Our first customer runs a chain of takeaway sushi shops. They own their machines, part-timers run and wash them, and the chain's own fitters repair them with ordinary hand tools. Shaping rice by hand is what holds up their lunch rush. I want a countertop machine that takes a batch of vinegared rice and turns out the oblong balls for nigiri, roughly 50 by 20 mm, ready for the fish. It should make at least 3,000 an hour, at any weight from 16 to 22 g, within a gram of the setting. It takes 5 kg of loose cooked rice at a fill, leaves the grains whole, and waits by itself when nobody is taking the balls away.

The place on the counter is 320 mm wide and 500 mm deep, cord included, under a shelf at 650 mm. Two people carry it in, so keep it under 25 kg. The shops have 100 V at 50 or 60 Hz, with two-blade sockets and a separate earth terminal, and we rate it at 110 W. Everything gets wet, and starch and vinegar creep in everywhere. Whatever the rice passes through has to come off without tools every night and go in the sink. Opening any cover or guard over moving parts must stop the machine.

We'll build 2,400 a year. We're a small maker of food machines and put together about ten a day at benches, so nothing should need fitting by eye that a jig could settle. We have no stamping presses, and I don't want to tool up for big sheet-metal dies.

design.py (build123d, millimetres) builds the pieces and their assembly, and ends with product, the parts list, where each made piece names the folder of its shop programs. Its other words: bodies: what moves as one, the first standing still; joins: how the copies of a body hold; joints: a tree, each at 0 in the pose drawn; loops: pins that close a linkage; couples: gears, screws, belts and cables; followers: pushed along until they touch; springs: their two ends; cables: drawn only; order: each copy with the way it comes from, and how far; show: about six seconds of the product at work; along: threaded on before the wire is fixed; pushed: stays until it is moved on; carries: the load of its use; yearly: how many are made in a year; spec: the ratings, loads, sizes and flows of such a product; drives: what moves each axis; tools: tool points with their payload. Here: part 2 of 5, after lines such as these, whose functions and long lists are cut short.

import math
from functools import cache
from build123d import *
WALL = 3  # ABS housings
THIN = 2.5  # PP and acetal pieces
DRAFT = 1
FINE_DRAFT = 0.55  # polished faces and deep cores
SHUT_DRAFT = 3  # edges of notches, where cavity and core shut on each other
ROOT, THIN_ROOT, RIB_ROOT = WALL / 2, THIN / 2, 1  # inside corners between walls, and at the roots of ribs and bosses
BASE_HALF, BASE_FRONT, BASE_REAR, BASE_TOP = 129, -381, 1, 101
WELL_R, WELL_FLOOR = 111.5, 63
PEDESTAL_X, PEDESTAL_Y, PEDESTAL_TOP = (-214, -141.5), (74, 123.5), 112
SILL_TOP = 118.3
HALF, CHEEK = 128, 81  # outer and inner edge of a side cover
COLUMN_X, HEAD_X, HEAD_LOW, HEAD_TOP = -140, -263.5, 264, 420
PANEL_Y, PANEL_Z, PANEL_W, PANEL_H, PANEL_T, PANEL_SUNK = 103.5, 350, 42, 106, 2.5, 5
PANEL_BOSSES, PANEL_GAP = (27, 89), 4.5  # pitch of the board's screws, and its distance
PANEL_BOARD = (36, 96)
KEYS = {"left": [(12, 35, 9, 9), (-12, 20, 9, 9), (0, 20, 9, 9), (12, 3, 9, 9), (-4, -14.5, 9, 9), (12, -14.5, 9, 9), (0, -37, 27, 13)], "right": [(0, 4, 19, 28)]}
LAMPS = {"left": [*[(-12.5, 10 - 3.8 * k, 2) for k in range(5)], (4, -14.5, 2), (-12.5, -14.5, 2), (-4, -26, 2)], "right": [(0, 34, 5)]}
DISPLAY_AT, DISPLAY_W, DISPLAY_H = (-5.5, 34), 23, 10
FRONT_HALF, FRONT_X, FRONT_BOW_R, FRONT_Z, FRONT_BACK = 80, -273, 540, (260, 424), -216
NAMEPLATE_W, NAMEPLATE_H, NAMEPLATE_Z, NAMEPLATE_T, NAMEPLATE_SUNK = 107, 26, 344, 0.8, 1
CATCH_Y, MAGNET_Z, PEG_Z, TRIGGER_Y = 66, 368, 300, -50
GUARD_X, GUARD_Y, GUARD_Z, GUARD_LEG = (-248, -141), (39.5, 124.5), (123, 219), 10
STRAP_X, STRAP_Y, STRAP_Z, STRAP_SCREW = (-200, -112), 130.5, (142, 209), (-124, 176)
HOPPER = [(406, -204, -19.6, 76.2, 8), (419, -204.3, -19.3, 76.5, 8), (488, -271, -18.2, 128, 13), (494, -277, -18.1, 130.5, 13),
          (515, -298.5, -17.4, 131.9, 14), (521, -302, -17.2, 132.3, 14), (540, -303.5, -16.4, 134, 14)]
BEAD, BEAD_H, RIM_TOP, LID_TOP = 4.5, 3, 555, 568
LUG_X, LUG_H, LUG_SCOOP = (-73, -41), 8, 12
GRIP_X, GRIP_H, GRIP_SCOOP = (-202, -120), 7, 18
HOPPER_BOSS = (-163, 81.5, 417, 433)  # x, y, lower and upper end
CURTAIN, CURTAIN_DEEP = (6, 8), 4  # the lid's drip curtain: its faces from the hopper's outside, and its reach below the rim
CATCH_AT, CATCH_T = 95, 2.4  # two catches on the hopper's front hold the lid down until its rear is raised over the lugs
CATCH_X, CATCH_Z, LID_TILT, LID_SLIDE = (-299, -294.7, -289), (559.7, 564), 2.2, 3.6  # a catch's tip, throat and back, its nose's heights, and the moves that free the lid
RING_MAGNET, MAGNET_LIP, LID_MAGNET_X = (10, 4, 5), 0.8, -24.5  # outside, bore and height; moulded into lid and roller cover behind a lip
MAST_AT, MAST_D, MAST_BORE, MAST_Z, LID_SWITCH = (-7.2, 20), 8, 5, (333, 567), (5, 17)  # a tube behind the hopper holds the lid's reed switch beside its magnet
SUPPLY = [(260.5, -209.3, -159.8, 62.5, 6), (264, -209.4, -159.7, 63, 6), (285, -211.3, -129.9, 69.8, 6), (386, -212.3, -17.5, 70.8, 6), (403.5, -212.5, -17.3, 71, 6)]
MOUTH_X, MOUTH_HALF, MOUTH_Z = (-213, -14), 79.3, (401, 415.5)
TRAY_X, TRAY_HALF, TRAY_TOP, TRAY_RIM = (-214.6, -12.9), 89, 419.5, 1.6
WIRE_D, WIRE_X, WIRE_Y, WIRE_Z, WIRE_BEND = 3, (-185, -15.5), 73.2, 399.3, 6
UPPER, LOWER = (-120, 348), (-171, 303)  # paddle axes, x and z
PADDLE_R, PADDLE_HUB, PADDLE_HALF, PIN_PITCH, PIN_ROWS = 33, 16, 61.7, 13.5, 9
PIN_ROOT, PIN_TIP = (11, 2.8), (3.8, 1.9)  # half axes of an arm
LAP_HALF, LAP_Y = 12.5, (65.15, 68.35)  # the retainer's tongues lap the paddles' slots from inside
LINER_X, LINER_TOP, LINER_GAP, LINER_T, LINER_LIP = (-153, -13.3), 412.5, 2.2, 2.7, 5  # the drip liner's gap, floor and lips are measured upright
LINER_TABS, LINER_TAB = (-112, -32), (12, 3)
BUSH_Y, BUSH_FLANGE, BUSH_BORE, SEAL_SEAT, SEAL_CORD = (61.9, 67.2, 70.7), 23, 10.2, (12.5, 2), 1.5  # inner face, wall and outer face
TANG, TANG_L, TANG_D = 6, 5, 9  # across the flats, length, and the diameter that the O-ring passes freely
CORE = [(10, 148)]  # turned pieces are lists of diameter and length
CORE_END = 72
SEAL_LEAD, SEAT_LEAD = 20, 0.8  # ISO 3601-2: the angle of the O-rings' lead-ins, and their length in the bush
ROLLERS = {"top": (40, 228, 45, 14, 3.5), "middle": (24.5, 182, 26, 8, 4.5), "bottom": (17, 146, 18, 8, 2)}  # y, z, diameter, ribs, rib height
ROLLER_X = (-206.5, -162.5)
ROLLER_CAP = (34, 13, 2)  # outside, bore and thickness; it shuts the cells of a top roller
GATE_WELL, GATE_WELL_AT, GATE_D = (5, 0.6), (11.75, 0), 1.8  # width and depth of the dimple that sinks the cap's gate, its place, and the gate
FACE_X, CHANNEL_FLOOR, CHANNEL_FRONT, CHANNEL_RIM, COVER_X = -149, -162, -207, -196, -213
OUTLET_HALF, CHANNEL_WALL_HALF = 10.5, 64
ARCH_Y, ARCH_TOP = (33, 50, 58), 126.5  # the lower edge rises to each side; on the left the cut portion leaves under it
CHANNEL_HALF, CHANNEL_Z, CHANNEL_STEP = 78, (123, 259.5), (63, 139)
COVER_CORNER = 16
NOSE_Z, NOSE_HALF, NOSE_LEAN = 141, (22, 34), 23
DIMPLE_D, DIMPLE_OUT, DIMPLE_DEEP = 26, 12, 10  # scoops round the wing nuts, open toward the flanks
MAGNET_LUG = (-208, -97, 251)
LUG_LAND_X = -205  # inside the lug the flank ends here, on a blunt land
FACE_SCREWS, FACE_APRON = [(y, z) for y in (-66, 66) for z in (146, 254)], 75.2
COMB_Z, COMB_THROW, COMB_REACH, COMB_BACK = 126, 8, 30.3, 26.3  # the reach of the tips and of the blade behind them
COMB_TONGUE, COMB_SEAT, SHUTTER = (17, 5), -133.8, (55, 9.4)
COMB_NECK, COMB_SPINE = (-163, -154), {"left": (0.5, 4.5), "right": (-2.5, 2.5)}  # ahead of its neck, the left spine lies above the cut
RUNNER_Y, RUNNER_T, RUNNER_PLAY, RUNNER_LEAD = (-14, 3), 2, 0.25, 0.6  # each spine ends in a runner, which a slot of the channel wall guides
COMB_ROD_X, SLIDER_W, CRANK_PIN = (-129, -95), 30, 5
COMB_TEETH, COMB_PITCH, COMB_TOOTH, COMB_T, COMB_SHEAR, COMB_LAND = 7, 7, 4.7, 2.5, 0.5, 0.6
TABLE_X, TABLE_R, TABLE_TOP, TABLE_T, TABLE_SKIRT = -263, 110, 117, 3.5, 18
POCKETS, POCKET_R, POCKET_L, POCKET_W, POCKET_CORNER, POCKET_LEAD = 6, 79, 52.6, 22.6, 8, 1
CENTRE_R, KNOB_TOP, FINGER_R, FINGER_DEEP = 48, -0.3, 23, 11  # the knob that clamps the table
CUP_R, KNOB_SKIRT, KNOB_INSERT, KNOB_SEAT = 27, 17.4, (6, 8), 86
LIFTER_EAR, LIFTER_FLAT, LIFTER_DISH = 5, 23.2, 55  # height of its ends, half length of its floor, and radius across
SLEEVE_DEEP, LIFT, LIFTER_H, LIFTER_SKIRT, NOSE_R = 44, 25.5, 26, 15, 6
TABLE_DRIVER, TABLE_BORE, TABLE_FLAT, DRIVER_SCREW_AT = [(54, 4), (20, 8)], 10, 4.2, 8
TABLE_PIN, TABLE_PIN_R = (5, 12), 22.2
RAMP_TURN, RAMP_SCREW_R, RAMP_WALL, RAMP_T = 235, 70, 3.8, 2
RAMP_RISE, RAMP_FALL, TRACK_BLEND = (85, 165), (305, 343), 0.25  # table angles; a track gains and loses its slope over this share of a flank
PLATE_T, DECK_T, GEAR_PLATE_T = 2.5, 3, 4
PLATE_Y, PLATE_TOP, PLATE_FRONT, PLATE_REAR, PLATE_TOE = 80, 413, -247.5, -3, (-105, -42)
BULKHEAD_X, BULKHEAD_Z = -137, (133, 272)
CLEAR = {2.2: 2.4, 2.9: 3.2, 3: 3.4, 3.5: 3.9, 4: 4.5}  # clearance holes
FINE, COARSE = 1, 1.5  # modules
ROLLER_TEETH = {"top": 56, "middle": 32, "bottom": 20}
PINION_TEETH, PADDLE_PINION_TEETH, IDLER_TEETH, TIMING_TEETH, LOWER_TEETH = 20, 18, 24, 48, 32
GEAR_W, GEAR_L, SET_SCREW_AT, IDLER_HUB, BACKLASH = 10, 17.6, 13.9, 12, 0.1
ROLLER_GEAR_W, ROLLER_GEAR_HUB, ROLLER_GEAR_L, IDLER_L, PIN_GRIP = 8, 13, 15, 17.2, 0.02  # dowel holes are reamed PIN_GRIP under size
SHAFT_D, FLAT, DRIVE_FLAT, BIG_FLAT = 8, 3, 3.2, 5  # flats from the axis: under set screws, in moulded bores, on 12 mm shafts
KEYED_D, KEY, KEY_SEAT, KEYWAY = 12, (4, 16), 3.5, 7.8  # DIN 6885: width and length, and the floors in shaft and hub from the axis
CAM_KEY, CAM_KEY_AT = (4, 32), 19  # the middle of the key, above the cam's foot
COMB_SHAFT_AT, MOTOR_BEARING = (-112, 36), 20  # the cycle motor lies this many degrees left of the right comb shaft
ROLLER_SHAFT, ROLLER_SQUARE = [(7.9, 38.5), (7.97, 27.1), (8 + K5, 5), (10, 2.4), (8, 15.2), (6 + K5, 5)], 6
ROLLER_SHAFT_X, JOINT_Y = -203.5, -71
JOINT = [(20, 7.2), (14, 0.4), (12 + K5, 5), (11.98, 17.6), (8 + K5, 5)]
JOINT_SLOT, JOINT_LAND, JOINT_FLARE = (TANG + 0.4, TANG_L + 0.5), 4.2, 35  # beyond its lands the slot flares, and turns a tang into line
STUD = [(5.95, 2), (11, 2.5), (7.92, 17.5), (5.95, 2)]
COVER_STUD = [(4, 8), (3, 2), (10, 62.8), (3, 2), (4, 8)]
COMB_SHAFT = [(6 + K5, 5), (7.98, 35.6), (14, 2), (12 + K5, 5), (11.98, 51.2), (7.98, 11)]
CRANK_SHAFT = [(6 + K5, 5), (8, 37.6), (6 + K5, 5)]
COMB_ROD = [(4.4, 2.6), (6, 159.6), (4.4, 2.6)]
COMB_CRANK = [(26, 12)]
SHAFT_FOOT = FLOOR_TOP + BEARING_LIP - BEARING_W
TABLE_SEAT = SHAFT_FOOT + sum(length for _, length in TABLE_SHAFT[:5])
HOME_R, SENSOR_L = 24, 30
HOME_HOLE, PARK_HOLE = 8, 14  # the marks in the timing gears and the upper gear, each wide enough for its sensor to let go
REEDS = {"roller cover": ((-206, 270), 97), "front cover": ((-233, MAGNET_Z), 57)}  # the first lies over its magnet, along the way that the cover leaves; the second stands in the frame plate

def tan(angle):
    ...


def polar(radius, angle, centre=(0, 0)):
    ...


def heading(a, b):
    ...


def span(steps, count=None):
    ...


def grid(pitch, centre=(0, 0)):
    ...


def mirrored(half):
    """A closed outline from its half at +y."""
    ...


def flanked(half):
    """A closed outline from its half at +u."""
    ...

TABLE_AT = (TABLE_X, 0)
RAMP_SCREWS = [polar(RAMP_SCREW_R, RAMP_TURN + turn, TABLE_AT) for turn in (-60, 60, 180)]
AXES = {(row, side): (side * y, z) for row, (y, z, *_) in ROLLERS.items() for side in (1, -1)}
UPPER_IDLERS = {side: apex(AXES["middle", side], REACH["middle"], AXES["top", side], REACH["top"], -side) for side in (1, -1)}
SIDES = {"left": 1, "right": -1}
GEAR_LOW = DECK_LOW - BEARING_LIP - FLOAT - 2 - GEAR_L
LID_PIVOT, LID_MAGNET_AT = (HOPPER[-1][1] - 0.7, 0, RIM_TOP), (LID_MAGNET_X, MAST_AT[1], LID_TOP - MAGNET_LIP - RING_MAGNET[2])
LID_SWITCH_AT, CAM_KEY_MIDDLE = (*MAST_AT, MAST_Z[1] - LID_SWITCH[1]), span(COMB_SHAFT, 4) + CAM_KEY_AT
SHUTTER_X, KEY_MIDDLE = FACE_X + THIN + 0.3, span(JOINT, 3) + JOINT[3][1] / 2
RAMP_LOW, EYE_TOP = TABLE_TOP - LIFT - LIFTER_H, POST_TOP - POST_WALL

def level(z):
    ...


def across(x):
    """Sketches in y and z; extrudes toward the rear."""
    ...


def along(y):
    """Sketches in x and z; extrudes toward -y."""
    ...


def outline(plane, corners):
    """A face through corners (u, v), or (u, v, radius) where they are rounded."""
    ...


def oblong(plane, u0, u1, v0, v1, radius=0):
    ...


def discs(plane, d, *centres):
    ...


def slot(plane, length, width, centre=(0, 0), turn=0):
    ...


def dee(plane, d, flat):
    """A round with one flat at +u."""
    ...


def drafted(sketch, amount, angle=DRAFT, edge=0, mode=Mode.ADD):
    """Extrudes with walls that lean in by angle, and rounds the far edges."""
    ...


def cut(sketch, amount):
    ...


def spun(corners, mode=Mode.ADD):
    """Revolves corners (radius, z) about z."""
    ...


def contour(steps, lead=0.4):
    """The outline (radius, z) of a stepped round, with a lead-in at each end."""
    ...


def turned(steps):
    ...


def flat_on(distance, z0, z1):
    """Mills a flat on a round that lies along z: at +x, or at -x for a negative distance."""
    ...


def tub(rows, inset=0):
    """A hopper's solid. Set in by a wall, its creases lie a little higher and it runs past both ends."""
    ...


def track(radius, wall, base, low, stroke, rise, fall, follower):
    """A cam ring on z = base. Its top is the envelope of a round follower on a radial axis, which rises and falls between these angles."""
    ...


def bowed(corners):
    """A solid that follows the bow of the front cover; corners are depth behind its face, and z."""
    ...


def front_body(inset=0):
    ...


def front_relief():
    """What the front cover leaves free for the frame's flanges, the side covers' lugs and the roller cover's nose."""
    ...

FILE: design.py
def nameplate_solid(grow, depth0, depth1):
    with BuildPart() as plate:
        half, high = NAMEPLATE_W / 2 + grow, NAMEPLATE_H / 2 + grow
        extrude(oblong(across(FRONT_X - 5), -half, half, NAMEPLATE_Z - high, NAMEPLATE_Z + high, 3 + grow), amount=15)
        add(bowed([(depth0, 300), (depth1, 300), (depth1, 400), (depth0, 400)]), mode=Mode.INTERSECT)
    return plate.part


def make_front_cover():
    magnets, pegs = [(y, MAGNET_Z) for y in (-CATCH_Y, CATCH_Y)], [(y, PEG_Z) for y in (-CATCH_Y, CATCH_Y)]
    with BuildPart() as cover:
        add(front_body())
        add(front_body(WALL), mode=Mode.SUBTRACT)
        add(front_relief(), mode=Mode.SUBTRACT)
        add(nameplate_solid(0.5, -1, NAMEPLATE_SUNK), mode=Mode.SUBTRACT)
        drafted(discs(across(PLATE_FRONT - 0.3), 13.4, *magnets), -19.5, -FINE_DRAFT)
        fillet(cover.edges(Select.LAST).filter_by(lambda e: e.center().X < PLATE_FRONT - 10 and e.length > 30), RIB_ROOT)
        cut(discs(across(PLATE_FRONT), 10.1, *magnets), -3)
        drafted(discs(across(PLATE_FRONT), 8.6, *magnets), -18, mode=Mode.SUBTRACT)
        drafted(discs(across(PLATE_FRONT), 9.5, *pegs), -19.8, -FINE_DRAFT)
        fillet(cover.edges(Select.LAST).filter_by(lambda e: e.center().X < PLATE_FRONT - 10 and e.length > 20), RIB_ROOT)
        drafted(discs(across(PLATE_FRONT), 7.4, *pegs), 6, edge=0.8)
        drafted(discs(across(PLATE_FRONT + 6), 4.4, *pegs), -24, FINE_DRAFT, mode=Mode.SUBTRACT)
        tip = REEDS["front cover"][0][0] + 5  # a square tube takes the interlock magnet to its reed switch
        drafted(oblong(across(tip), TRIGGER_Y + 0.1, TRIGGER_Y + 13.1, MAGNET_Z - 6.5, MAGNET_Z + 6.5, 2), FRONT_X + 3.9 - tip, -FINE_DRAFT)
        drafted(oblong(across(tip), TRIGGER_Y + 1.6, TRIGGER_Y + 11.6, MAGNET_Z - 5, MAGNET_Z + 5, 1), FRONT_X + 4.4 - tip, FINE_DRAFT, mode=Mode.SUBTRACT)
    return cover.part


def make_nameplate():
    with BuildPart() as plate:
        add(nameplate_solid(0, NAMEPLATE_SUNK - NAMEPLATE_T, NAMEPLATE_SUNK))
    return plate.part


def panel(side):
    with BuildPart() as plate:
        extrude(oblong(level(0), -PANEL_W / 2, PANEL_W / 2, -PANEL_H / 2, PANEL_H / 2, 3), amount=PANEL_T)
        fillet(plate.faces().sort_by(Axis.Z)[-1].edges(), 0.8)
        drafted(discs(level(0), 4.8, *grid(PANEL_BOSSES)), -PANEL_GAP)
        drafted(discs(level(-PANEL_GAP), 1.8, *grid(PANEL_BOSSES)), PANEL_GAP + 1.2, FINE_DRAFT, mode=Mode.SUBTRACT)
        for u, v, width, high in KEYS[side]:
            cut(slot(level(0), width + 0.6, high + 0.6, (u, v)), PANEL_T)
        for u, v, d in LAMPS[side]:
            cut(discs(level(0), d, (u, v)), PANEL_T)
        if side == "left":
            (u, v), half, high = DISPLAY_AT, DISPLAY_W / 2, DISPLAY_H / 2
            cut(oblong(level(PANEL_T), u - half - 0.1, u + half + 0.1, v - high - 0.1, v + high + 0.1, 0.6), -1)
            cut(oblong(level(0), u - half + 1, u + half - 1, v - high + 1, v + high - 1, 0.5), PANEL_T)
    return plate.part


def keypad(side):
    mat, (width, high) = 1, PANEL_BOARD
    with BuildPart() as pad:
        extrude(oblong(level(0), -width / 2, width / 2, -high / 2 - 0.3, high / 2 + 0.3, 2), amount=-mat)
        extrude(discs(level(-mat), 7, *grid(PANEL_BOSSES)), amount=mat - PANEL_GAP)
        cut(discs(level(0), 4.9, *grid(PANEL_BOSSES)), -PANEL_GAP)
        for u, v, key_w, key_h in KEYS[side]:
            drafted(slot(level(0), key_w, key_h, (u, v)), PANEL_T + 0.8, edge=0.7)
            extrude(discs(level(-mat), 2.5, (u, v)), amount=-1.2)  # presses the board's switch
        for u, v, d in LAMPS[side]:
            cut(discs(level(0), d + 0.6, (u, v)), -mat)
        if side == "left":
            u, v = DISPLAY_AT
            cut(oblong(level(0), -width, u + DISPLAY_W / 2 + 0.6, v - 6, v + 6), -mat)
    return pad.part


def make_left_panel():
    return panel("left")


def make_right_panel():
    return panel("right")


def make_left_keys():
    return keypad("left")


def make_right_key():
    return keypad("right")


def make_display_window():
    with BuildPart() as window:
        extrude(oblong(level(0), -DISPLAY_W / 2, DISPLAY_W / 2, -DISPLAY_H / 2, DISPLAY_H / 2, 0.6), amount=1)
    return window.part


def guard_body(inset=0):
    (x0, x1), (y0, y1), (z0, z1) = GUARD_X, GUARD_Y, GUARD_Z
    corners = [(y0 + inset, z0 + inset, 10 - inset), (y1 - inset, z0 + inset, 8 - inset), (y1 - inset, z1 - inset, 8 - inset), (y0 + inset, z1 - inset, 20 - inset)]
    with BuildPart() as body:
        drafted(outline(across(x1), corners), x0 + inset - x1, FINE_DRAFT, edge=6 - inset)
        leg = oblong(across(x1), y1 - GUARD_LEG + inset, y1 - inset, BASE_TOP - 0.7 + inset, z0 + 14)
        drafted(leg, x0 + 10 + inset - x1, FINE_DRAFT, edge=inset / 2)
    return body.part


def guard_relief():
    """What the guard leaves free for the roller cover, the die and the pedestal."""
    rear, step, leg = GUARD_X[1] + 5, PEDESTAL_X[0] - 2, GUARD_Y[1] - GUARD_LEG
    with BuildPart() as relief:
        for y0, y1, z1, front in ((25, CHANNEL_HALF + 3.5, 232, COVER_X - 1), (GUARD_Y[0] + 2.6, leg + 1.4, GUARD_Z[0] + 9, GUARD_X[0] + 4), (70, leg + 6, GUARD_Z[0] + 10, step), (80, 140, GUARD_Z[0] + 1, step)):
            drafted(oblong(across(rear), y0, y1, BASE_TOP - 25, z1), front - rear, FINE_DRAFT)
    return relief.part


def make_guard():
    (x0, x1), (z0, z1), (sx, sz), rear = STRAP_X, STRAP_Z, STRAP_SCREW, GUARD_X[1]
    lean = (sx - 5 - rear) * tan(FINE_DRAFT)
    with BuildPart() as guard:
        add(guard_body())
        drafted(oblong(across(rear), GUARD_Y[1] - WALL, STRAP_Y + WALL + 0.5, z0, z1, 1.5), x0 - rear, FINE_DRAFT)
        fillet(guard.edges(Select.LAST).filter_by(lambda e: abs(e.center().Y - GUARD_Y[1]) < 1 and abs((e % 0.5).X) > 0.9 and e.length > 40), THIN_ROOT)
        drafted(oblong(across(rear), GUARD_Y[1], STRAP_Y - 0.2, z0 + WALL, z1 - WALL, THIN_ROOT), x0 - rear, -FINE_DRAFT, mode=Mode.SUBTRACT)
        add([guard_body(THIN), guard_relief()], mode=Mode.SUBTRACT)
        drafted(oblong(across(rear), STRAP_Y - lean, STRAP_Y + WALL + lean, sz - 12, sz + 12), x1 - rear, FINE_DRAFT)  # forked for the thumb screw
        cut(outline(along(STRAP_Y - 1), [(x1 + 1, sz - 2.7), (sx - 2.3, sz - 2.2, 2), (sx - 2.3, sz + 2.2, 2), (x1 + 1, sz + 2.7)]), -WALL - 2)
    return guard.part


# ---------------------------------------------------------------- hopper and lid
def rim_plan(z, grow=0):
    _, x0, x1, half, r = HOPPER[-1]
    return oblong(level(z), x0 - grow, x1 + grow, -half - grow, half + grow, r + grow)


def catch_throats():
    with BuildPart() as throats:
        for y in (CATCH_AT, -CATCH_AT):
            extrude(oblong(across(CATCH_X[1]), y - 4, y + 4, RIM_TOP, CATCH_Z[0]), amount=-60)
    return throats.part


def make_hopper():
    (z, front, rear, half, _), (x, y, low, high) = HOPPER[-1], HOPPER_BOSS
    (tip, _, back), (mast_x, mast_y), eye = CATCH_X, MAST_AT, MAST_D / 2 + 2.7
    with BuildPart() as hopper:
        add(tub(HOPPER))
        drafted(rim_plan(z, BEAD), BEAD_H, 3, edge=1)
        drafted(rim_plan(z + BEAD_H, 0.9), RIM_TOP - z - BEAD_H)
        for side in (1, -1):  # lugs that place the lid
            drafted(oblong(level(RIM_TOP), *LUG_X, *sorted((side * (half - 2), side * (half + 0.6)))), LUG_H, 2, edge=0.8)
        drafted(discs(level(low), 9, (x, y), (x, -y)), high - low, -DRAFT)
        drafted(outline(level(z), [(rear, mast_y - 10), (mast_x + eye, mast_y - eye, 6), (mast_x + eye, mast_y + eye, 6), (rear, mast_y + 10)]), BEAD_H, 3)  # drops over the mast
        cut(discs(level(z), MAST_D + 0.4, MAST_AT), BEAD_H)
        with BuildPart(mode=Mode.SUBTRACT):
            add(tub(HOPPER, THIN))
            drafted(rim_plan(z, 0.4 - THIN), RIM_TOP - z, -FINE_DRAFT)
            for at in (CATCH_AT, -CATCH_AT):  # webs under the catches
                drafted(oblong(level(RIM_TOP), front, back, at - CATCH_T / 2, at + CATCH_T / 2), -55, -FINE_DRAFT, mode=Mode.SUBTRACT)
        with BuildPart(mode=Mode.SUBTRACT):  # the bosses are cored up to the wall
            drafted(discs(level(low), 6, (x, y), (x, -y)), high - low)
            add(tub(HOPPER), mode=Mode.SUBTRACT)
        for at in (CATCH_AT, -CATCH_AT):
            drafted(oblong(level(RIM_TOP), tip, back, at - CATCH_T / 2, at + CATCH_T / 2), CATCH_Z[1] - RIM_TOP, FINE_DRAFT, edge=0.8)
        add(catch_throats(), mode=Mode.SUBTRACT)
    return hopper.part


def lid_body(inset=0):
    with BuildPart() as body:
        drafted(rim_plan(RIM_TOP, 0.7 - inset), LID_TOP - inset - RIM_TOP, edge=3 - inset)
    return body.part


def lid_notches():
    half = HOPPER[-1][3]
    with BuildPart() as notches:
        for side in (1, -1):
            for (x0, x1), high, scoop in ((GRIP_X, GRIP_H, GRIP_SCOOP), ((LUG_X[0] - 1.5, LUG_X[1] + 1.5), LUG_H + 0.8, LUG_SCOOP)):
                plans = [(RIM_TOP - 0.5, scoop), (RIM_TOP + high, 0.8)]
                loft([outline(level(z), [(x0 + k / 5, side * (half - 3)), (x1 - k / 5, side * (half - 3)), (x1 - k / 5, side * (half - 0.8)), (x1 + out, side * (half + 1.5)),
                                         (x0 - out, side * (half + 1.5)), (x0 + k / 5, side * (half - 0.8))]) for k, (z, out) in enumerate(plans)])
    return notches.part


def lid_windows():
    """Steam vents that go on down through the curtain, and leave a bar of it under each catch.."""
    outer, inner = (HOPPER[-1][1] + inset for inset in CURTAIN)
    with BuildPart() as windows:
        for y in (CATCH_AT, -CATCH_AT):
            drafted(oblong(level(CATCH_Z[0] - 0.7), outer - 0.5, inner + 0.5, y - 2.2, y + 2.2), LID_TOP + 1 - CATCH_Z[0], -3)
    return windows.part


def make_lid():
    (_, front, rear, half, _), ceiling, (x, y, z), (d, _, high) = HOPPER[-1], LID_TOP - THIN, LID_MAGNET_AT, RING_MAGNET
    deep = RIM_TOP - CURTAIN_DEEP - ceiling
    with BuildPart() as lid:
        add(lid_body())
        add(lid_body(THIN), mode=Mode.SUBTRACT)
        add(lid_notches(), mode=Mode.SUBTRACT)
        drafted(rim_plan(ceiling, -CURTAIN[0]), deep)
        drafted(rim_plan(ceiling, -CURTAIN[1]), deep, -DRAFT, mode=Mode.SUBTRACT)
        for side in (1, -1):  # ribs that centre it in the rim, and gaps for the catches' webs
            drafted(oblong(level(ceiling), rear - 7, rear - THIN - 0.3, side * 70 - 0.9, side * 70 + 0.9), deep)
            drafted(oblong(level(ceiling), -95.9, -94.1, *sorted((side * (half - 7), side * (half - THIN - 0.3)))), deep)
            drafted(oblong(level(RIM_TOP + 0.6), front + CURTAIN[0] - 1, front + CURTAIN[1] + 1, side * CATCH_AT - 2.2, side * CATCH_AT + 2.2), -CURTAIN_DEEP - 1, -15, mode=Mode.SUBTRACT)
        drafted(discs(level(ceiling), d + 4.4, (x, y)), z - 2 - ceiling)  # boss round the magnet
        cut(discs(level(z), d, (x, y)), high)
        cut(discs(level(LID_TOP), d - 3 * MAGNET_LIP, (x, y)), -2)
        add(lid_windows(), mode=Mode.SUBTRACT)
    return lid.part


# ---------------------------------------------------------------- forming channel
def channel_outline(x, inset=0):
    """The outline that channel plate and roller cover share. Set in, it is open above and below."""
    (z0, z1), (y, z) = CHANNEL_Z, CHANNEL_STEP
    return outline(across(x), flanked([(y - inset, z0 - 3 * inset), (y - inset, z + inset, 5 + inset), (CHANNEL_HALF - inset, z + inset, 5 - inset), (CHANNEL_HALF - inset, z1 + 3 * inset)]))


def cover_body(inset=0):
    """The roller cover's pan, with its rounded flanks."""
    x, half = COVER_X + inset, CHANNEL_HALF - 4 - inset
    plan = [(x, half, COVER_CORNER - inset), (CHANNEL_RIM - 0.5, half), (CHANNEL_RIM + 1, half)]
    with BuildPart() as body:
        extrude(outline(level(CHANNEL_Z[0] - 10), mirrored(plan)), amount=160)
    return body.part


def nose_body(inset=0):
    (low, high), top = NOSE_HALF, CHANNEL_Z[1] + 20
    corners = flanked([(low - inset, NOSE_Z + inset, 18 - inset), (high - inset, top)])
    with BuildPart() as nose:
        drafted(outline(across(COVER_X + 12), corners), -75, 3)
        nx, nz = polar(1, 180 + NOSE_LEAN)
        face = Plane((COVER_X - 2 + inset / -nx, 0, NOSE_Z), z_dir=(nx, 0, nz))
        split(bisect_by=face, keep=Keep.BOTTOM)
        fillet(nose.faces().sort_by(Axis(face.origin, face.z_dir))[-1].edges().filter_by(lambda e: e.center().Z < top - 10), 6 - inset)
        cut(oblong(across(COVER_X + 4), -50, 50, 100, 300), 20)
    return nose.part


def dimples(grow=0):
    with BuildPart() as pair:
        for side, (y, z) in UPPER_IDLERS.items():
            drafted(slot(across(COVER_X - 1), DIMPLE_D + DIMPLE_OUT + 2.2 * grow, DIMPLE_D + 2.2 * grow, (y + side * DIMPLE_OUT / 2, z)), DIMPLE_DEEP + 1 + grow, 28)
    return pair.part


def roller_cover_body(inset=0):
    with BuildPart() as body:
        add([cover_body(inset), nose_body(inset)])
        add(dimples(inset), mode=Mode.SUBTRACT)
    return body.part


def magnet_lug(inset=0):
    x, y, z = MAGNET_LUG
    with BuildPart() as lug:
        drafted(oblong(across(CHANNEL_RIM), y + inset, 10 - CHANNEL_HALF - inset, z - 8 + inset, CHANNEL_Z[1] - 0.5 - inset, 3 - inset), 2 * (x - CHANNEL_RIM) + inset, edge=2.4 - 0.8 * inset)
    return lug.part


def arches():
    """The left one runs out through the lip."""
    (near, far, end), low = ARCH_Y, 2 * CHANNEL_Z[0] - ARCH_TOP
    with BuildPart() as pair:
        for side, out in ((1, CHANNEL_HALF), (-1, end)):
            corners = [(2 * near - far, low), (out, low), (out, ARCH_TOP), (far, ARCH_TOP)]
            drafted(outline(across(CHANNEL_RIM), [(side * y, z) for y, z in corners]), COVER_X - 2 - CHANNEL_RIM, -SHUT_DRAFT)
    return pair.part


def make_roller_cover():
    (x, y, z), (d, _, thick) = MAGNET_LUG, RING_MAGNET
    with BuildPart() as cover:
        add(roller_cover_body())
        extrude(channel_outline(CHANNEL_RIM), amount=-WALL)  # lip on the channel's walls
        with BuildPart(mode=Mode.INTERSECT):
            drafted(channel_outline(CHANNEL_RIM), -80, FINE_DRAFT)
        add(magnet_lug())
        add([roller_cover_body(WALL), magnet_lug(THIN), arches()], mode=Mode.SUBTRACT)
        drafted(oblong(across(CHANNEL_RIM), y + 15, 15 - CHANNEL_HALF, z - 8 + THIN, CHANNEL_Z[1] - 0.5 - THIN), LUG_LAND_X - CHANNEL_RIM, mode=Mode.SUBTRACT)
        cut(discs(across(COVER_X + DIMPLE_DEEP), 4.5, *UPPER_IDLERS.values()), WALL)
        drafted(oblong(across(x + d / 2 + 1.2), y + 1, y + MAGNET_LIP + thick + 1.2, z - 6.5, z + 6.5), -d - 6, -FINE_DRAFT)  # pad behind the magnet
        cut(discs(along(y - 1), d - 3 * MAGNET_LIP, (x, z)), -2)
        cut(discs(along(y + MAGNET_LIP), d, (x, z)), -thick)
    return cover.part


def runner_slots():
    with BuildPart() as slots:
        for name, side in SIDES.items():
            y0, y1 = sorted(side * (COMB_SHAFT_AT[1] + y + way * (COMB_THROW + 0.5)) for y, way in zip(RUNNER_Y, (-1, 1)))
            top = COMB_Z + COMB_SPINE[name][1] + RUNNER_PLAY / 2
            low, lead = top - RUNNER_T - RUNNER_PLAY, RUNNER_LEAD
            extrude(oblong(across(CHANNEL_FRONT), y0, y1, low, top), amount=COVER_X + WALL - CHANNEL_FRONT)
            drafted(oblong(across(CHANNEL_FRONT), y0 - lead, y1 + lead, low - lead, top + lead), -lead, 45)
    return slots.part


def make_channel_wall():
    """Welded all round into the roller cover: it seals the hollow nose, and guides the combs' front ends.."""
    inner, (low, high), half, top = COVER_X + WALL, NOSE_HALF, CHANNEL_WALL_HALF, CHANNEL_Z[1] - 0.5
    step = ARCH_TOP - COMB_SPINE["left"][1] + COMB_SPINE["right"][1]
    with BuildPart() as wall:
        corners = [(half, top, 2), (-half, top, 2), (-half, step), (-OUTLET_HALF, step), (2 - OUTLET_HALF, ARCH_TOP), (half, ARCH_TOP)]
        extrude(outline(across(inner), corners), amount=CHANNEL_FRONT - inner)
        add(cover_body(WALL), mode=Mode.INTERSECT)
        add([dimples(WALL + 0.3), runner_slots()], mode=Mode.SUBTRACT)
        z = NOSE_Z + 40  # a rib stiffens it, and centres it in the nose
        wide = low - WALL - 1.2 + (high - low) * (z - NOSE_Z - WALL) / (CHANNEL_Z[1] + 20 - NOSE_Z - WALL)
        drafted(oblong(across(inner), -wide, wide, z - 1, z + 1), -8, 2)
        with BuildPart():  # roof of the nose
            drafted(oblong(across(inner), -high, high, top - WALL, top), -60, FINE_DRAFT)
            add(nose_body(WALL + 0.03), mode=Mode.INTERSECT)
    return wall.part


def rice_way(grow, angle):
    """The room of the rollers and the strand between them."""
    deep = CHANNEL_FRONT + 0.2 - CHANNEL_FLOOR
    top, middle, bottom = (ROLLERS[row][:2] for row in ROLLERS)
    mouth = top[0] + ROLLERS["top"][2] / 2
    funnel = [(OUTLET_HALF + grow, COMB_Z), (bottom[0] - 3 + grow, bottom[1]), (middle[0] - 4 + grow, middle[1]), (top[0] - 6 + grow, top[1]), (mouth + grow, top[1] + 4 - grow), (mouth + 1 + grow, HEAD_LOW)]
    with BuildPart() as way:
        drafted(outline(across(CHANNEL_FLOOR), flanked(funnel)), deep, angle)
        for y, z, d, *_ in ROLLERS.values():
            drafted(discs(across(CHANNEL_FLOOR), d + 1.6 + 2 * grow, (y, z), (-y, z)), deep, angle)
    return way.part


def make_channel_plate():
    back = CHANNEL_FLOOR + THIN
    with BuildPart() as plate:
        with BuildPart():  # walls round the rollers
            add(rice_way(2.6, FINE_DRAFT))
            add(rice_way(0, -FINE_DRAFT), mode=Mode.SUBTRACT)
            add(cover_body(WALL + 0.4).fuse(Solid.make_box(60, 160, 160, Plane((CHANNEL_RIM + 0.5, -80, 110)))), mode=Mode.INTERSECT)
            add(dimples(WALL + 0.3), mode=Mode.SUBTRACT)
        with BuildPart():
            for x0, x1 in ((back, CHANNEL_RIM), (back, FACE_X)):
                drafted(channel_outline(x0), x1 - x0, FINE_DRAFT)
            drafted(channel_outline(CHANNEL_FLOOR, THIN + 0.3), CHANNEL_RIM - CHANNEL_FLOOR, -FINE_DRAFT, mode=Mode.SUBTRACT)
            drafted(channel_outline(back, THIN), FACE_X - back, -FINE_DRAFT, mode=Mode.SUBTRACT)
        add(comb_gap(), mode=Mode.SUBTRACT)
        with BuildPart(mode=Mode.INTERSECT):
            drafted(oblong(across(FACE_X), -90, 90, 100, CHANNEL_Z[1]), -70, FINE_DRAFT)
        cut(discs(across(back), 8.6, *AXES.values()), -THIN)
        cut(discs(across(back), COVER_STUD[2][0] + 0.3, *UPPER_IDLERS.values()), -THIN)
    return plate.part


def comb_gap():
    """It widens both ways from the back of the channel's floor."""
    back = CHANNEL_FLOOR + THIN
    with BuildPart() as gap:
        for x in (BULKHEAD_X, COVER_X):
            drafted(oblong(across(back), -59.7, 59.7, 110, COMB_Z + 5.2), x - back, -FINE_DRAFT)
            drafted(oblong(across(back), 55, CHANNEL_HALF + 0.2, 110, ARCH_TOP + 0.2), x - back, -FINE_DRAFT)  # the cut portion's way out
    return gap.part


def face_body(inset=0):
    with BuildPart() as body:
        r, low = 3 - inset / 2, SILL_TOP + 0.8 * inset  # the lower wall is thinner, and leaves room for the shutters
        corners = flanked([(FACE_APRON - inset, low, r), (FACE_APRON - inset, CHANNEL_Z[0] + inset), (CHEEK - 1.5 - inset, CHANNEL_Z[0] + inset, r), (CHEEK - 1.5 - inset, HEAD_LOW - 0.3 - inset, r)])
        drafted(outline(across(BULKHEAD_X), corners), FACE_X + inset - BULKHEAD_X, edge=inset / 2)
    return body.part


def make_face_cover():
    with BuildPart() as cover:
        add(face_body())
        add(face_body(THIN), mode=Mode.SUBTRACT)
        drafted(discs(across(FACE_X + THIN), 6.4, *FACE_SCREWS), BULKHEAD_X - FACE_X - THIN)
        drafted(discs(across(BULKHEAD_X), 2.3, *FACE_SCREWS), FACE_X + THIN - BULKHEAD_X, FINE_DRAFT, mode=Mode.SUBTRACT)
        cut(discs(across(FACE_X), 8.6, *AXES.values()), THIN)
        cut(discs(across(FACE_X), COVER_STUD[2][0] + 0.6, *UPPER_IDLERS.values()), THIN)
        (wide, high), y = COMB_TONGUE, COMB_SHAFT_AT[1]
        for side in (1, -1):  # slits for the combs' tongues, which the sliders' shutters close from behind
            half = wide / 2 + COMB_THROW + 1
            cut(oblong(across(FACE_X), side * y - half, side * y + half, COMB_Z - high / 2 - 0.3, COMB_Z + high / 2 + 0.3, 0.8), THIN)
    return cover.part


# ---------------------------------------------------------------- turntable
def pocket_plan(z, grow=0):
    return oblong(level(z), -POCKET_L / 2 - grow, POCKET_L / 2 + grow, -POCKET_W / 2 - grow, POCKET_W / 2 + grow, POCKET_CORNER + grow)


def pockets(z, grow=0):
    with BuildSketch(level(z)) as faces:
        with PolarLocations(POCKET_R, POCKETS):
            add(pocket_plan(0, grow))
    return faces.sketch


def ramp_gates():
    """Notches in the pockets' sleeves, through which the ramp passes."""
    with BuildSketch(level(-SLEEVE_DEEP - 1)) as plan:
        with PolarLocations(POCKET_R - 0.5, POCKETS):
            Rectangle(12.4, POCKET_W + 8)
    with BuildPart() as gates:
        drafted(plan.sketch, SLEEVE_DEEP + 1 - LIFTER_H + 0.7, SHUT_DRAFT)
    return gates.part

def table_well(inset=0):
    """Outline (radius, z) of the recess and the cup under the knob, from the top inward."""
    floor, ledge = TABLE_SEAT + span(TABLE_DRIVER, 1) + WALL - TABLE_TOP - inset, -WALL - 1 - inset
    return [(CENTRE_R + 0.3 + inset, -inset * TABLE_T / WALL), (CENTRE_R + 0.2 + inset, ledge), (CUP_R + inset, ledge, 4 - inset), (CUP_R - 0.6 + inset, floor, 1 + inset), (TABLE_DRIVER[1][0] / 2 + 0.1, floor)]


def make_table():
    seat = table_well(WALL)[-1][1]
    with BuildPart() as table:
        spun([*table_well()[::-1], (TABLE_R - 0.3, 0, 3), (TABLE_R, -TABLE_SKIRT), (TABLE_R - WALL, -TABLE_SKIRT), (TABLE_R - WALL - 0.3, -TABLE_T), *table_well(WALL)])
        drafted(pockets(-TABLE_T, 2.3), TABLE_T - SLEEVE_DEEP, FINE_DRAFT)
        drafted(pockets(0), THIN - SLEEVE_DEEP, FINE_DRAFT, mode=Mode.SUBTRACT)
        drafted(pockets(0, POCKET_LEAD), -POCKET_LEAD - 0.3, 45, mode=Mode.SUBTRACT)
        add(ramp_gates(), mode=Mode.SUBTRACT)
        with BuildSketch(level(seat)):  # for the driver's pins
            with PolarLocations(TABLE_PIN_R, POCKETS, 90):
                Circle(TABLE_PIN[0] / 2 + 0.12)
        extrude(amount=WALL, mode=Mode.SUBTRACT)
    return table.part


def make_table_knob():
    """Screws onto the table shaft; its skirt clamps the table's cup to the driver."""
    top, well, foot, boss, (d, length) = KNOB_TOP, -FINGER_DEEP - WALL, table_well()[-1][1], KNOB_SEAT - TABLE_TOP, KNOB_INSERT
    with BuildPart() as knob:
        spun([(0, -FINGER_DEEP), (FINGER_R - 3, -FINGER_DEEP, 4), (FINGER_R, top, 1), (CENTRE_R - 0.3, top, 0.8), (CENTRE_R - 0.2, top - WALL), (FINGER_R + THIN, top - WALL), (FINGER_R - 0.5, well, 5), (0, well)])
        drafted(oblong(level(-FINGER_DEEP - 1), -FINGER_R - 0.5, FINGER_R + 0.5, -2.4, 2.4), FINGER_DEEP + 0.2, 2, edge=1.2)  # finger bar
        spun([(KNOB_SKIRT - WALL, well + 1), (KNOB_SKIRT, well + 1), (KNOB_SKIRT - 0.3, foot), (KNOB_SKIRT - WALL + 0.3, foot)])
        drafted(discs(level(well), 2 * d + 2), boss - well)
        cut(discs(level(boss), d + 1), length)
        drafted(discs(level(boss + length), d + 0.6), well - boss - length, mode=Mode.SUBTRACT)
    return knob.part


def lifter_body(inset=0):
    """Dished across, with its ends turned up; z = 0 is the lowest place of the dish."""
    end = POCKET_L / 2 + 0.7
    with BuildPart() as body:
        drafted(pocket_plan(-LIFTER_SKIRT, -0.6 - inset), LIFTER_SKIRT + LIFTER_EAR + 1.5, FINE_DRAFT)
        dish = flanked([(LIFTER_FLAT + inset, -inset, 2 + inset), (LIFTER_FLAT + 1.5 + inset, LIFTER_EAR), (end + inset, LIFTER_EAR), (end + inset, LIFTER_DISH)])
        revolve(outline(along(0), dish), Axis((0, 0, LIFTER_DISH), (1, 0, 0)), mode=Mode.SUBTRACT)
    return body.part


def make_lifter():
    with BuildPart() as lifter:
        add(lifter_body())
        add(lifter_body(THIN), mode=Mode.SUBTRACT)
        with BuildPart() as nose:  # rides on the ramp
            extrude(outline(across(0), flanked([(NOSE_R + 0.05, -LIFTER_H, NOSE_R), (NOSE_R + 0.4, -1)])), amount=1.3, both=True)
            draft(nose.faces().filter_by(Axis.X), level(-1), -FINE_DRAFT)
    return lifter.part


def make_ramp():
    rise, fall = ([angle - RAMP_TURN for angle in flank] for flank in (RAMP_RISE, RAMP_FALL))
    with BuildPart() as ramp:
        spun([(RAMP_SCREW_R - 6, 0), (POCKET_R + 4, 0), (POCKET_R + 4, RAMP_T), (RAMP_SCREW_R - 6, RAMP_T)])
        add(track(POCKET_R - 0.5, RAMP_WALL, RAMP_T - 0.5, RAMP_LOW - WELL_FLOOR, LIFT, rise, fall, NOSE_R))
        cut(discs(level(0), CLEAR[4], *[polar(RAMP_SCREW_R, heading(TABLE_AT, at) - RAMP_TURN) for at in RAMP_SCREWS]), RAMP_T)
    return ramp.part


# ---------------------------------------------------------------- supply hopper and paddles
def supply_body(inset=0):
    (x0, x1), (z0, z1) = MOUTH_X, MOUTH_Z
    with BuildPart() as body:
        add(tub(SUPPLY, inset))
        drafted(oblong(level(z1), x0 + inset, x1 - inset, inset - MOUTH_HALF, MOUTH_HALF - inset, 6 - inset), z0 + inset - z1, FINE_DRAFT)
    return body.part


def paddle_slots(deep=16.4):
    half, top = PADDLE_HUB / 2 + 0.25, SUPPLY[-1][0] + 0.5
    with BuildPart() as slots:
        for x, z in (UPPER, LOWER):
            wide = half + (top - z + half) * tan(FINE_DRAFT)
            for side in (1, -1):
                extrude(outline(along(side * 60), [(x - wide, top), (x - half, z - half, 8), (x + half, z - half, 8), (x + wide, top)]), amount=deep, dir=(0, side, 0))
    return slots.part


def tray_plan(z, inset=0):
    return oblong(level(z), TRAY_X[0] + inset, TRAY_X[1] - inset, inset - TRAY_HALF, TRAY_HALF - inset, 2.5 - inset)


def make_supply_hopper():
    """Its tray catches what runs down the hopper's outside, and drains into the mouth."""
    with BuildPart() as hopper:
        add(supply_body())
        drafted(tray_plan(TRAY_TOP), PLATE_TOP - TRAY_TOP, FINE_DRAFT)
        drafted(tray_plan(TRAY_TOP, TRAY_RIM), MOUTH_Z[1] - TRAY_TOP, mode=Mode.SUBTRACT)
        add([supply_body(THIN), paddle_slots()], mode=Mode.SUBTRACT)
    return hopper.part


def wire_holes():
    with BuildPart() as bores:
        extrude(discs(across(UPPER[0] + 4), WIRE_D + 0.2, (WIRE_Y, WIRE_Z), (-WIRE_Y, WIRE_Z)), amount=-150)
    return bores.part


def make_retainer():
    """A frame under the hopper's neck. Its ribbed tongues lap the paddles' slots, so that the rice presses them shut, and hold the bushes down by their flanges."""
    z, half, throat, (inner, outer), (_, front, rear, *_) = SUPPLY[-1][0], MOUTH_HALF - THIN - 0.5, 67.3, LAP_Y, HOPPER[0]
    with BuildPart() as frame:
        for x, axis in (UPPER, LOWER):
            for side in (1, -1):
                drafted(oblong(level(z), x - LAP_HALF, x + LAP_HALF, *sorted((side * inner, side * outer))), axis + 6 - z, FINE_DRAFT)
                drafted(oblong(level(z), x - 1.5, x + 1.5, *sorted((side * (inner + 0.6), side * (half - 0.2)))), axis + 12 - z, FINE_DRAFT)
        extrude(discs(along(0), BUSH_FLANGE + 0.4, UPPER, LOWER), amount=outer, both=True, mode=Mode.SUBTRACT)
        add(wire_holes(), mode=Mode.SUBTRACT)
        extrude(oblong(level(z), MOUTH_X[0] + 3, MOUTH_X[1] - 3, -half, half, 4), amount=THIN)
        cut(oblong(level(z), front + 3, rear - 3.5, -throat, throat, 5), THIN)
        for x0, x1 in ((front - 3.3, front - 0.8), (rear + 0.3, rear + 2.5)):  # place the hopper's neck
            drafted(oblong(level(z + THIN), x0, x1, -60, 60), 5, 3, edge=0.6)
    return frame.part


def liner_under(x):
    """The height of the drip liner's underside, which follows the supply hopper's floor."""
    (z0, _, x0, *_), (z1, _, x1, *_) = SUPPLY[1:3] if x < SUPPLY[2][2] else SUPPLY[2:4]
    return z0 + (z1 - z0) * (x - x0) / (x1 - x0) - LINER_GAP - LINER_T


def liner_line():
    return [(x, liner_under(x)) for x in (LINER_X[0], SUPPLY[2][2], LINER_X[1] + 0.1)]


def liner_tabs(plane, play=0):
    half, high = LINER_TAB[0] / 2 + play, LINER_TAB[1] + 1.3 * play
    return [outline(plane, [(x + dx, liner_under(x + dx) + dz) for dx, dz in ((-half, -1.3 * play), (half, -1.3 * play), (half, high), (-half, high))]) for x in LINER_TABS]


def make_drip_liner():
    """Roofs the drive bay from plate to plate, and sheds what drips from the feeder forward, over the face cover."""
    half, high, rear, foot = PLATE_Y - 0.05, LINER_T + LINER_LIP, LINER_X[1], liner_line()[-1][1]
    with BuildPart() as liner:
        loft([outline(across(x), flanked([(half, z), (half - 0.15, z + high), (half - 1.5, z + high), (half - 3, z + LINER_T, THIN_ROOT)])) for x, z in liner_line()], ruled=True)
        drafted(oblong(level(foot), rear - 0.1, rear + 1.8, -half, half), LINER_TOP - foot, FINE_DRAFT)
        for side in (1, -1):  # tabs that enter the side plates
            for tab in liner_tabs(along(side * (half - 1))):
                extrude(tab, amount=PLATE_T + 0.8, dir=(0, side, 0))
        drafted(oblong(level(HEAD_LOW), FACE_X + 0.5, FACE_X + 2.2, 1 - half, half - 1), liner_under(FACE_X + 2.2) + 0.2 - HEAD_LOW, -DRAFT)  # closes the gap to the face cover
        across_it = liner.edges().filter_by(Axis.Y).filter_by(lambda e: e.length > half)
        roots = [(x, liner_under(x)) for x in (FACE_X + 0.5, FACE_X + 2.2)] + [(rear, foot + LINER_T)]
        fillet([across_it.sort_by_distance((x, 0, z))[0] for x, z in roots], THIN_ROOT)
    return liner.part


def make_lock_wire():
    """Slides through the retainer's ribs under the supply hopper's ledge; in the machine the frame keeps it in."""
    tip, base = WIRE_X
    with BuildPart() as fork:
        with BuildLine(level(WIRE_Z)) as run:
            FilletPolyline(*mirrored([(tip, WIRE_Y), (base, WIRE_Y)]), radius=WIRE_BEND)
        sweep(discs(across(tip), WIRE_D, (WIRE_Y, WIRE_Z)), path=run.wire())
    return fork.part


def core_contour():
    (d, length), = CORE
    tip, lead, root = TANG_D / 2, (d - TANG_D) / 2 / tan(SEAL_LEAD), length - TANG_L
    return [(tip, 0), (d / 2, lead), (d / 2, root - lead), (tip, root), (tip, length)]


def make_paddle_core():
    """A taper at each end leads the O-ring on, behind the tang's shoulders; tumbling rounds its edges."""
    with BuildPart() as core:
        spun([(0, 0), *core_contour(), (0, span(CORE))])
        for side in (1, -1):
            cut(oblong(level(span(CORE) - TANG_L), -10, 10, *sorted((side * TANG / 2, side * 10))), TANG_L)
    return core.part


def make_paddle():
    low, high, hub = CORE_END - PADDLE_HALF, CORE_END + PADDLE_HALF, PADDLE_HUB / 2
    with BuildPart() as pin:
        for x, size in ((0, PIN_ROOT), (PADDLE_R, PIN_TIP)):
            with BuildSketch(across(x)):
                Ellipse(*size)
        loft(ruled=True)
    with BuildPart() as paddle:
        spun([(0, low), (hub, low + 0.1), (hub, high - 0.1), (0, high)])
        for row in range(PIN_ROWS):
            with Locations((0, 0, CORE_END + PIN_PITCH * (row - PIN_ROWS // 2))):
                with PolarLocations(0, 2, 90 * (row % 2)):
                    add(pin.part)
        cut(discs(level(0), CORE[0][0]), span(CORE))
    return paddle.part


def make_paddle_bush():
    """Bears and seals the core, and fills the foot of a slot in the supply hopper. Its inner face is z = 0."""
    (inner, wall, outer), (seat_d, seat_deep), half = BUSH_Y, SEAL_SEAT, PADDLE_HUB / 2 + 0.1
    with BuildPart() as bush:
        spun([(0, 0), (half - 0.1, 0), (half, wall - inner - THIN), (BUSH_FLANGE / 2, wall - inner - THIN), (BUSH_FLANGE / 2, wall - inner), (0, wall - inner)])
        drafted(outline(level(wall - inner), flanked([(half, -half, half - 0.1), (half, half, 0.5)])), outer - wall, FINE_DRAFT)
        cut(discs(level(0), BUSH_BORE), outer - inner)
        spun([(0, 0), (seat_d / 2 + SEAT_LEAD * tan(SEAL_LEAD), 0), (seat_d / 2, SEAT_LEAD), (seat_d / 2, seat_deep), (0, seat_deep)], Mode.SUBTRACT)
    return bush.part


def joint_flank(grow=0):
    """One flank of the slot, from end to end."""
    half, far = JOINT_SLOT[0] / 2 - grow, JOINT[0][0] / 2 + 4
    land = JOINT_LAND + grow * tan(JOINT_FLARE / 2)
    mouth = half + (far - land) * tan(JOINT_FLARE)
    return [(-far, mouth), (-land, half), (land, half), (far, mouth)]


def make_drive_joint():
    with BuildPart() as joint:
        turned(JOINT)
        cut(outline(level(0), mirrored(joint_flank())), JOINT_SLOT[1])
        cut(slot(across(KEY_SEAT), *KEY, (0, KEY_MIDDLE)), KEY[0])
    return joint.part


# ---------------------------------------------------------------- rollers and combs
def cap_plan(play=0):
    with BuildSketch() as plan:
        Circle(ROLLER_CAP[0] / 2 - play)
        Circle(ROLLER_CAP[1] / 2 + play, mode=Mode.SUBTRACT)
    return plan.sketch


def make_roller_cap():
    """Welded flush into a top roller at both rims."""
    with BuildPart() as cap:
        extrude(cap_plan(0.02), amount=-ROLLER_CAP[2])
        drafted(discs(level(-ROLLER_CAP[2]), GATE_WELL[0], GATE_WELL_AT), GATE_WELL[1], 30, mode=Mode.SUBTRACT)
        drafted(discs(level(GATE_WELL[1] - ROLLER_CAP[2]), GATE_D, GATE_WELL_AT), 0.1 - GATE_WELL[1])  # the gate's vestige
    return cap.part


def roller(row):
    """Its rear face is z = 0."""
    _, _, d, ribs, high = ROLLERS[row]
    length, root = ROLLER_X[1] - ROLLER_X[0], d / 2 - high
    round_l, half = ROLLER_X[1] - ROLLER_SHAFT_X - span(ROLLER_SHAFT, 1), ROLLER_SQUARE / 2 + 0.05
    with BuildSketch() as star:
        Circle(root)
        with PolarLocations(d / 2 - 4, ribs):
            SlotOverall(8, 3.6)
    with BuildPart() as body:
        drafted(star.sketch, -length, FINE_DRAFT)
        drafted(discs(level(0), SHAFT_D + 0.22), -round_l, FINE_DRAFT, mode=Mode.SUBTRACT)
        drafted(oblong(level(-round_l), -half, half, -half, half, 0.6), THIN + round_l - length, FINE_DRAFT, mode=Mode.SUBTRACT)
        if root > 12:
            with BuildSketch() as cells:
                Circle(root - 3)
                Circle(7.5, mode=Mode.SUBTRACT)
                with PolarLocations(0, 2, 45, 180):
                    Rectangle(d, 1.6, mode=Mode.SUBTRACT)
            drafted(cells.sketch, THIN - length, FINE_DRAFT, mode=Mode.SUBTRACT)
            cut(cap_plan(), -ROLLER_CAP[2])
    return body.part


def make_top_roller():
    return roller("top")


def make_middle_roller():
    return roller("middle")


def make_bottom_roller():
    return roller("bottom")


def roller_shaft_flats():
    """One side of the square at its root, and the gear's flat."""
    return [(ROLLER_SQUARE / 2, 0, span(ROLLER_SHAFT, 1)), (DRIVE_FLAT, span(ROLLER_SHAFT, 4), span(ROLLER_SHAFT, 5))]


def make_roller_shaft():
    half, _, length = roller_shaft_flats()[0]
    with BuildPart() as shaft:
        turned(ROLLER_SHAFT)
        with BuildPart(mode=Mode.SUBTRACT):  # the square tapers as the rollers' moulded bores do
            extrude(discs(level(0), SHAFT_D + 2), amount=length)
            drafted(oblong(level(length), -half, half, -half, half), -length, FINE_DRAFT, mode=Mode.SUBTRACT)
        flat_on(*roller_shaft_flats()[1])
    return shaft.part


def make_cover_stud():
    with BuildPart() as stud:
        turned(COVER_STUD)
    return stud.part


def slider_bores():
    with BuildPart() as bores:
        extrude(discs(along(0), COMB_ROD[1][0] + 0.25, *[(x - COMB_SHAFT_AT[0], 0) for x in COMB_ROD_X]), amount=SHUTTER[0], both=True)
    return bores.part


def tongue_tip():
    """Half the thickness of a comb's tongue at its seat: it tapers as its socket does."""
    return COMB_TONGUE[1] / 2 - (COMB_SEAT - SHUTTER_X) * tan(FINE_DRAFT)


def slider_socket():
    wide, high = COMB_TONGUE[0], 2 * tongue_tip()
    with BuildPart() as socket:
        drafted(oblong(across(COMB_SEAT - COMB_SHAFT_AT[0]), -wide / 2 - 0.03, wide / 2 + 0.03, -high / 2 - 0.03, high / 2 + 0.03), -40, -FINE_DRAFT)
    return socket.part


def make_slider():
    """The middle of its cross slot is the origin."""
    (front, rear), nose, way = [x - COMB_SHAFT_AT[0] for x in COMB_ROD_X], SHUTTER_X - COMB_SHAFT_AT[0], 2 * COMB_THROW + 5.6
    half, (wide, high) = COMB_TONGUE[0] / 2 + 3, SHUTTER
    with BuildPart() as slider:
        extrude(discs(along(0), 11, (front, 0), (rear, 0)), amount=SLIDER_W, both=True)
        extrude(oblong(level(0), front, rear, -half, half), amount=1.4, both=True)
        for z in (3, -5.4):
            drafted(slot(level(0), way + 5, 10.2), z)
        with BuildPart(mode=Mode.INTERSECT):
            for z in (8, -8):
                drafted(oblong(level(0), nose, rear + 8, -SLIDER_W / 2, SLIDER_W / 2), z)
        plan = mirrored([(nose, wide / 2), (nose + 2, wide / 2), (nose + 2, half, 2), (front - 2, half)])  # the shutter, and the socket behind it
        for z in (high / 2, -high / 2):
            drafted(outline(level(0), plan), z, FINE_DRAFT)
        extrude(slot(level(0), way, CRANK_PIN + 0.2), amount=8, both=True, mode=Mode.SUBTRACT)
        add([slider_bores(), slider_socket()], mode=Mode.SUBTRACT)
    return slider.part


def comb_spine(name):
    """Runs along the back of the blade, from the runner to the tongue. The right one is drawn turned over."""
    (wide, thick), (low, high), (ahead, behind), (near, far), lead = COMB_TONGUE, COMB_SPINE[name], COMB_NECK, RUNNER_Y, RUNNER_LEAD
    face, tip, under, side = CHANNEL_FRONT + 0.3, COVER_X + WALL + 0.3, high - RUNNER_T, SIDES[name]
    tongue = [(behind, thick / 2), (SHUTTER_X, thick / 2), (COMB_SEAT, tongue_tip())]
    runner = [(ahead, high), (tip + lead, high), (tip, high - lead), (tip, under + lead), (tip + lead, under), (face, under), (face, low), (ahead, low)]
    profile = [*tongue[::-1], *runner, *[(x, -z) for x, z in tongue]]
    plan = [(tip, near), (face + 3, near), (face + 12, -wide / 2), (COMB_SEAT, -wide / 2, 1), (COMB_SEAT, wide / 2, 1), (CHANNEL_FLOOR, wide / 2, 20), (face + 3, far), (tip, far)]
    with BuildPart() as spine:
        extrude(outline(along(0), [(x, side * z) for x, z in profile]), amount=wide, both=True)
        extrude(outline(level(0), plan), amount=thick, both=True, mode=Mode.INTERSECT)
    return spine.part


def comb(name, teeth):
    """Shut, each comb's teeth cover the other's gaps. They are bevelled on both faces, so that the rice steers them neither up nor down."""
    front, bevel = CHANNEL_FRONT + 0.3, (COMB_T - COMB_SHEAR - COMB_LAND) / 2
    rear = front + (COMB_TEETH - 1) * COMB_PITCH + COMB_TOOTH
    with BuildSketch(level(COMB_SHEAR)) as plan:
        with Locations(((front + rear) / 2, 6 - COMB_REACH)):
            with GridLocations(COMB_PITCH, 0, teeth, 1):
                SlotOverall(12, COMB_TOOTH, rotation=90)
        add(oblong(level(0), front, rear, -COMB_BACK, 1 - COMB_TONGUE[0] / 2))
    with BuildPart() as blade:
        extrude(plan.sketch, amount=COMB_T - COMB_SHEAR)
        for z, way in ((COMB_SHEAR, 1), (COMB_T, -1)):
            extrude(outline(across(rear), [(-COMB_REACH, z + way * bevel), (1 - COMB_BACK, z), (-COMB_REACH, z)]), amount=rear - front, dir=(-1, 0, 0), mode=Mode.SUBTRACT)
        add(comb_spine(name))
    return blade.part


def make_comb():
    return comb("left", COMB_TEETH)


def make_lower_comb():
    """Lies turned over, and passes under its mate."""
    return comb("right", COMB_TEETH - 1)


def make_comb_rod():
    with BuildPart() as rod:
        turned(COMB_ROD)
    return rod.part


def comb_shaft_flats():
    screw = GEAR_LOW + SET_SCREW_AT - SHAFT_FOOT
    return [(FLAT, screw - 3.5, screw + 3.5), (FLAT, span(COMB_SHAFT, 5), span(COMB_SHAFT))]


def make_comb_shaft():
    with BuildPart() as shaft:
        turned(COMB_SHAFT)
        for flat in comb_shaft_flats():
            flat_on(*flat)
        cut(slot(across(KEY_SEAT), *CAM_KEY, (0, CAM_KEY_MIDDLE)), CAM_KEY[0])
    return shaft.part


def hub(steps, bore, screw_at):
    """A turned hub with lead-ins in its bore and an M4 set screw hole along +x."""
    top = span(steps)
    spun([(bore / 2, 0.3), (bore / 2 + 0.3, 0), *contour(steps, 0.3), (bore / 2 + 0.3, top), (bore / 2, top - 0.3)])
    cut(discs(across(0), 4, (0, screw_at)), 16)


def make_comb_crank():
    with BuildPart() as crank:
        hub(COMB_CRANK, SHAFT_D, span(COMB_CRANK) / 2)
        cut(discs(level(0), CRANK_PIN - PIN_GRIP, (-COMB_THROW, 0)), span(COMB_CRANK))
    return crank.part


# ---------------------------------------------------------------- gears
def involute(plane, module, teeth):
    """A spur gear of 20 degrees, with a tooth on +u."""
    pitch = module * teeth / 2
    base, root, tip = pitch * math.cos(math.radians(20)), pitch - 1.25 * module, pitch + module

    def flank(radius):
        roll = math.acos(min(base / radius, 1))
        return math.degrees((math.pi * module / 2 - BACKLASH) / (2 * pitch) + tan(20) - math.radians(20) - math.tan(roll) + roll)

    radii = [max(base, root), pitch, tip]
    with BuildSketch(plane) as wheel:
        with BuildLine():
            for k in range(teeth):
                turn, gap = 360 * k / teeth, 180 / teeth
                for side in (-1, 1):
                    ThreePointArc(*[polar(r, turn + side * flank(r)) for r in radii])
                    if root < base:
                        Line(polar(root, turn + side * flank(base)), polar(base, turn + side * flank(base)))
                ThreePointArc(*[polar(tip, turn + side * flank(tip)) for side in (-1, 0, 1)])
                ThreePointArc(*[polar(root, turn + gap + side * (gap - flank(root))) for side in (-1, 0, 1)])
        make_face()
    return wheel.sketch


def gear_blank(module, teeth, bore=SHAFT_D):
    boss, collar = (13.8, 26) if bore == KEYED_D else (10.5, 16 if teeth * module < 30 else 20)
    return [(boss, 0.5), (module * (teeth + 2), GEAR_W), (collar, GEAR_L - GEAR_W - 1), (boss, 0.5)]


def steel_gear(module, teeth, bore=SHAFT_D, mark=0):
    boss, rim, collar, _ = gear_blank(module, teeth, bore)
    with BuildPart() as gear:
        hub([boss, (collar[0], GEAR_W + collar[1]), boss], bore, SET_SCREW_AT)
        with BuildSketch(level(boss[1])):
            add(involute(level(0), module, teeth))
            Circle(boss[0] / 2, mode=Mode.SUBTRACT)
            if mark:
                with Locations((HOME_R, 0)):
                    Circle(mark / 2, mode=Mode.SUBTRACT)
        extrude(amount=rim[1])
        if bore == KEYED_D:
            cut(oblong(level(0), 0, KEYWAY, -KEY[0] / 2, KEY[0] / 2), GEAR_L)
    return gear.part


def make_timing_gear():
    return steel_gear(COARSE, TIMING_TEETH, mark=HOME_HOLE)


def make_upper_gear():
    return steel_gear(COARSE, TIMING_TEETH, KEYED_D, mark=PARK_HOLE)


def make_lower_gear():
    return steel_gear(COARSE, LOWER_TEETH, KEYED_D)


def make_paddle_pinion():
    return steel_gear(COARSE, PADDLE_PINION_TEETH)


def make_roller_pinion():
    return steel_gear(FINE, PINION_TEETH)


def idler(module):
    with BuildPart() as wheel:
        extrude(involute(level(0), module, IDLER_TEETH), amount=GEAR_W)
        extrude(discs(level(0), IDLER_HUB), amount=IDLER_L)
        cut(discs(level(0), SHAFT_D), IDLER_L)
    return wheel.part


def make_roller_idler():
    return idler(FINE)


def make_paddle_idler():
    return idler(COARSE)


def roller_gear_bore():
    return dee(level(0), SHAFT_D + 0.06, DRIVE_FLAT + 0.03)


def roller_gear(row):
    with BuildPart() as gear:
        extrude(involute(level(0), FINE, ROLLER_TEETH[row]), amount=ROLLER_GEAR_W)
        extrude(discs(level(0), ROLLER_GEAR_HUB), amount=ROLLER_GEAR_L)
        cut(roller_gear_bore(), ROLLER_GEAR_L)
    return gear.part


def make_top_gear():
    return roller_gear("top")


def make_middle_gear():
    return roller_gear("middle")


def make_bottom_gear():
    return roller_gear("bottom")


def make_stud():
    """Spaces a gear plate; all but two also carry an idler. Tapped M4 through."""
    with BuildPart() as stud:
        spun([(2, 0), *contour(STUD, 0.3), (2, span(STUD))])
    return stud.part


# ---------------------------------------------------------------- Geneva drive
def crank_shaft_flats():
    return [(FLAT, span(CRANK_SHAFT, 1) + 5, span(CRANK_SHAFT, 2) - 2)]


def make_crank_shaft():
    with BuildPart() as shaft:
        turned(CRANK_SHAFT)
        flat_on(*crank_shaft_flats()[0])
    return shaft.part
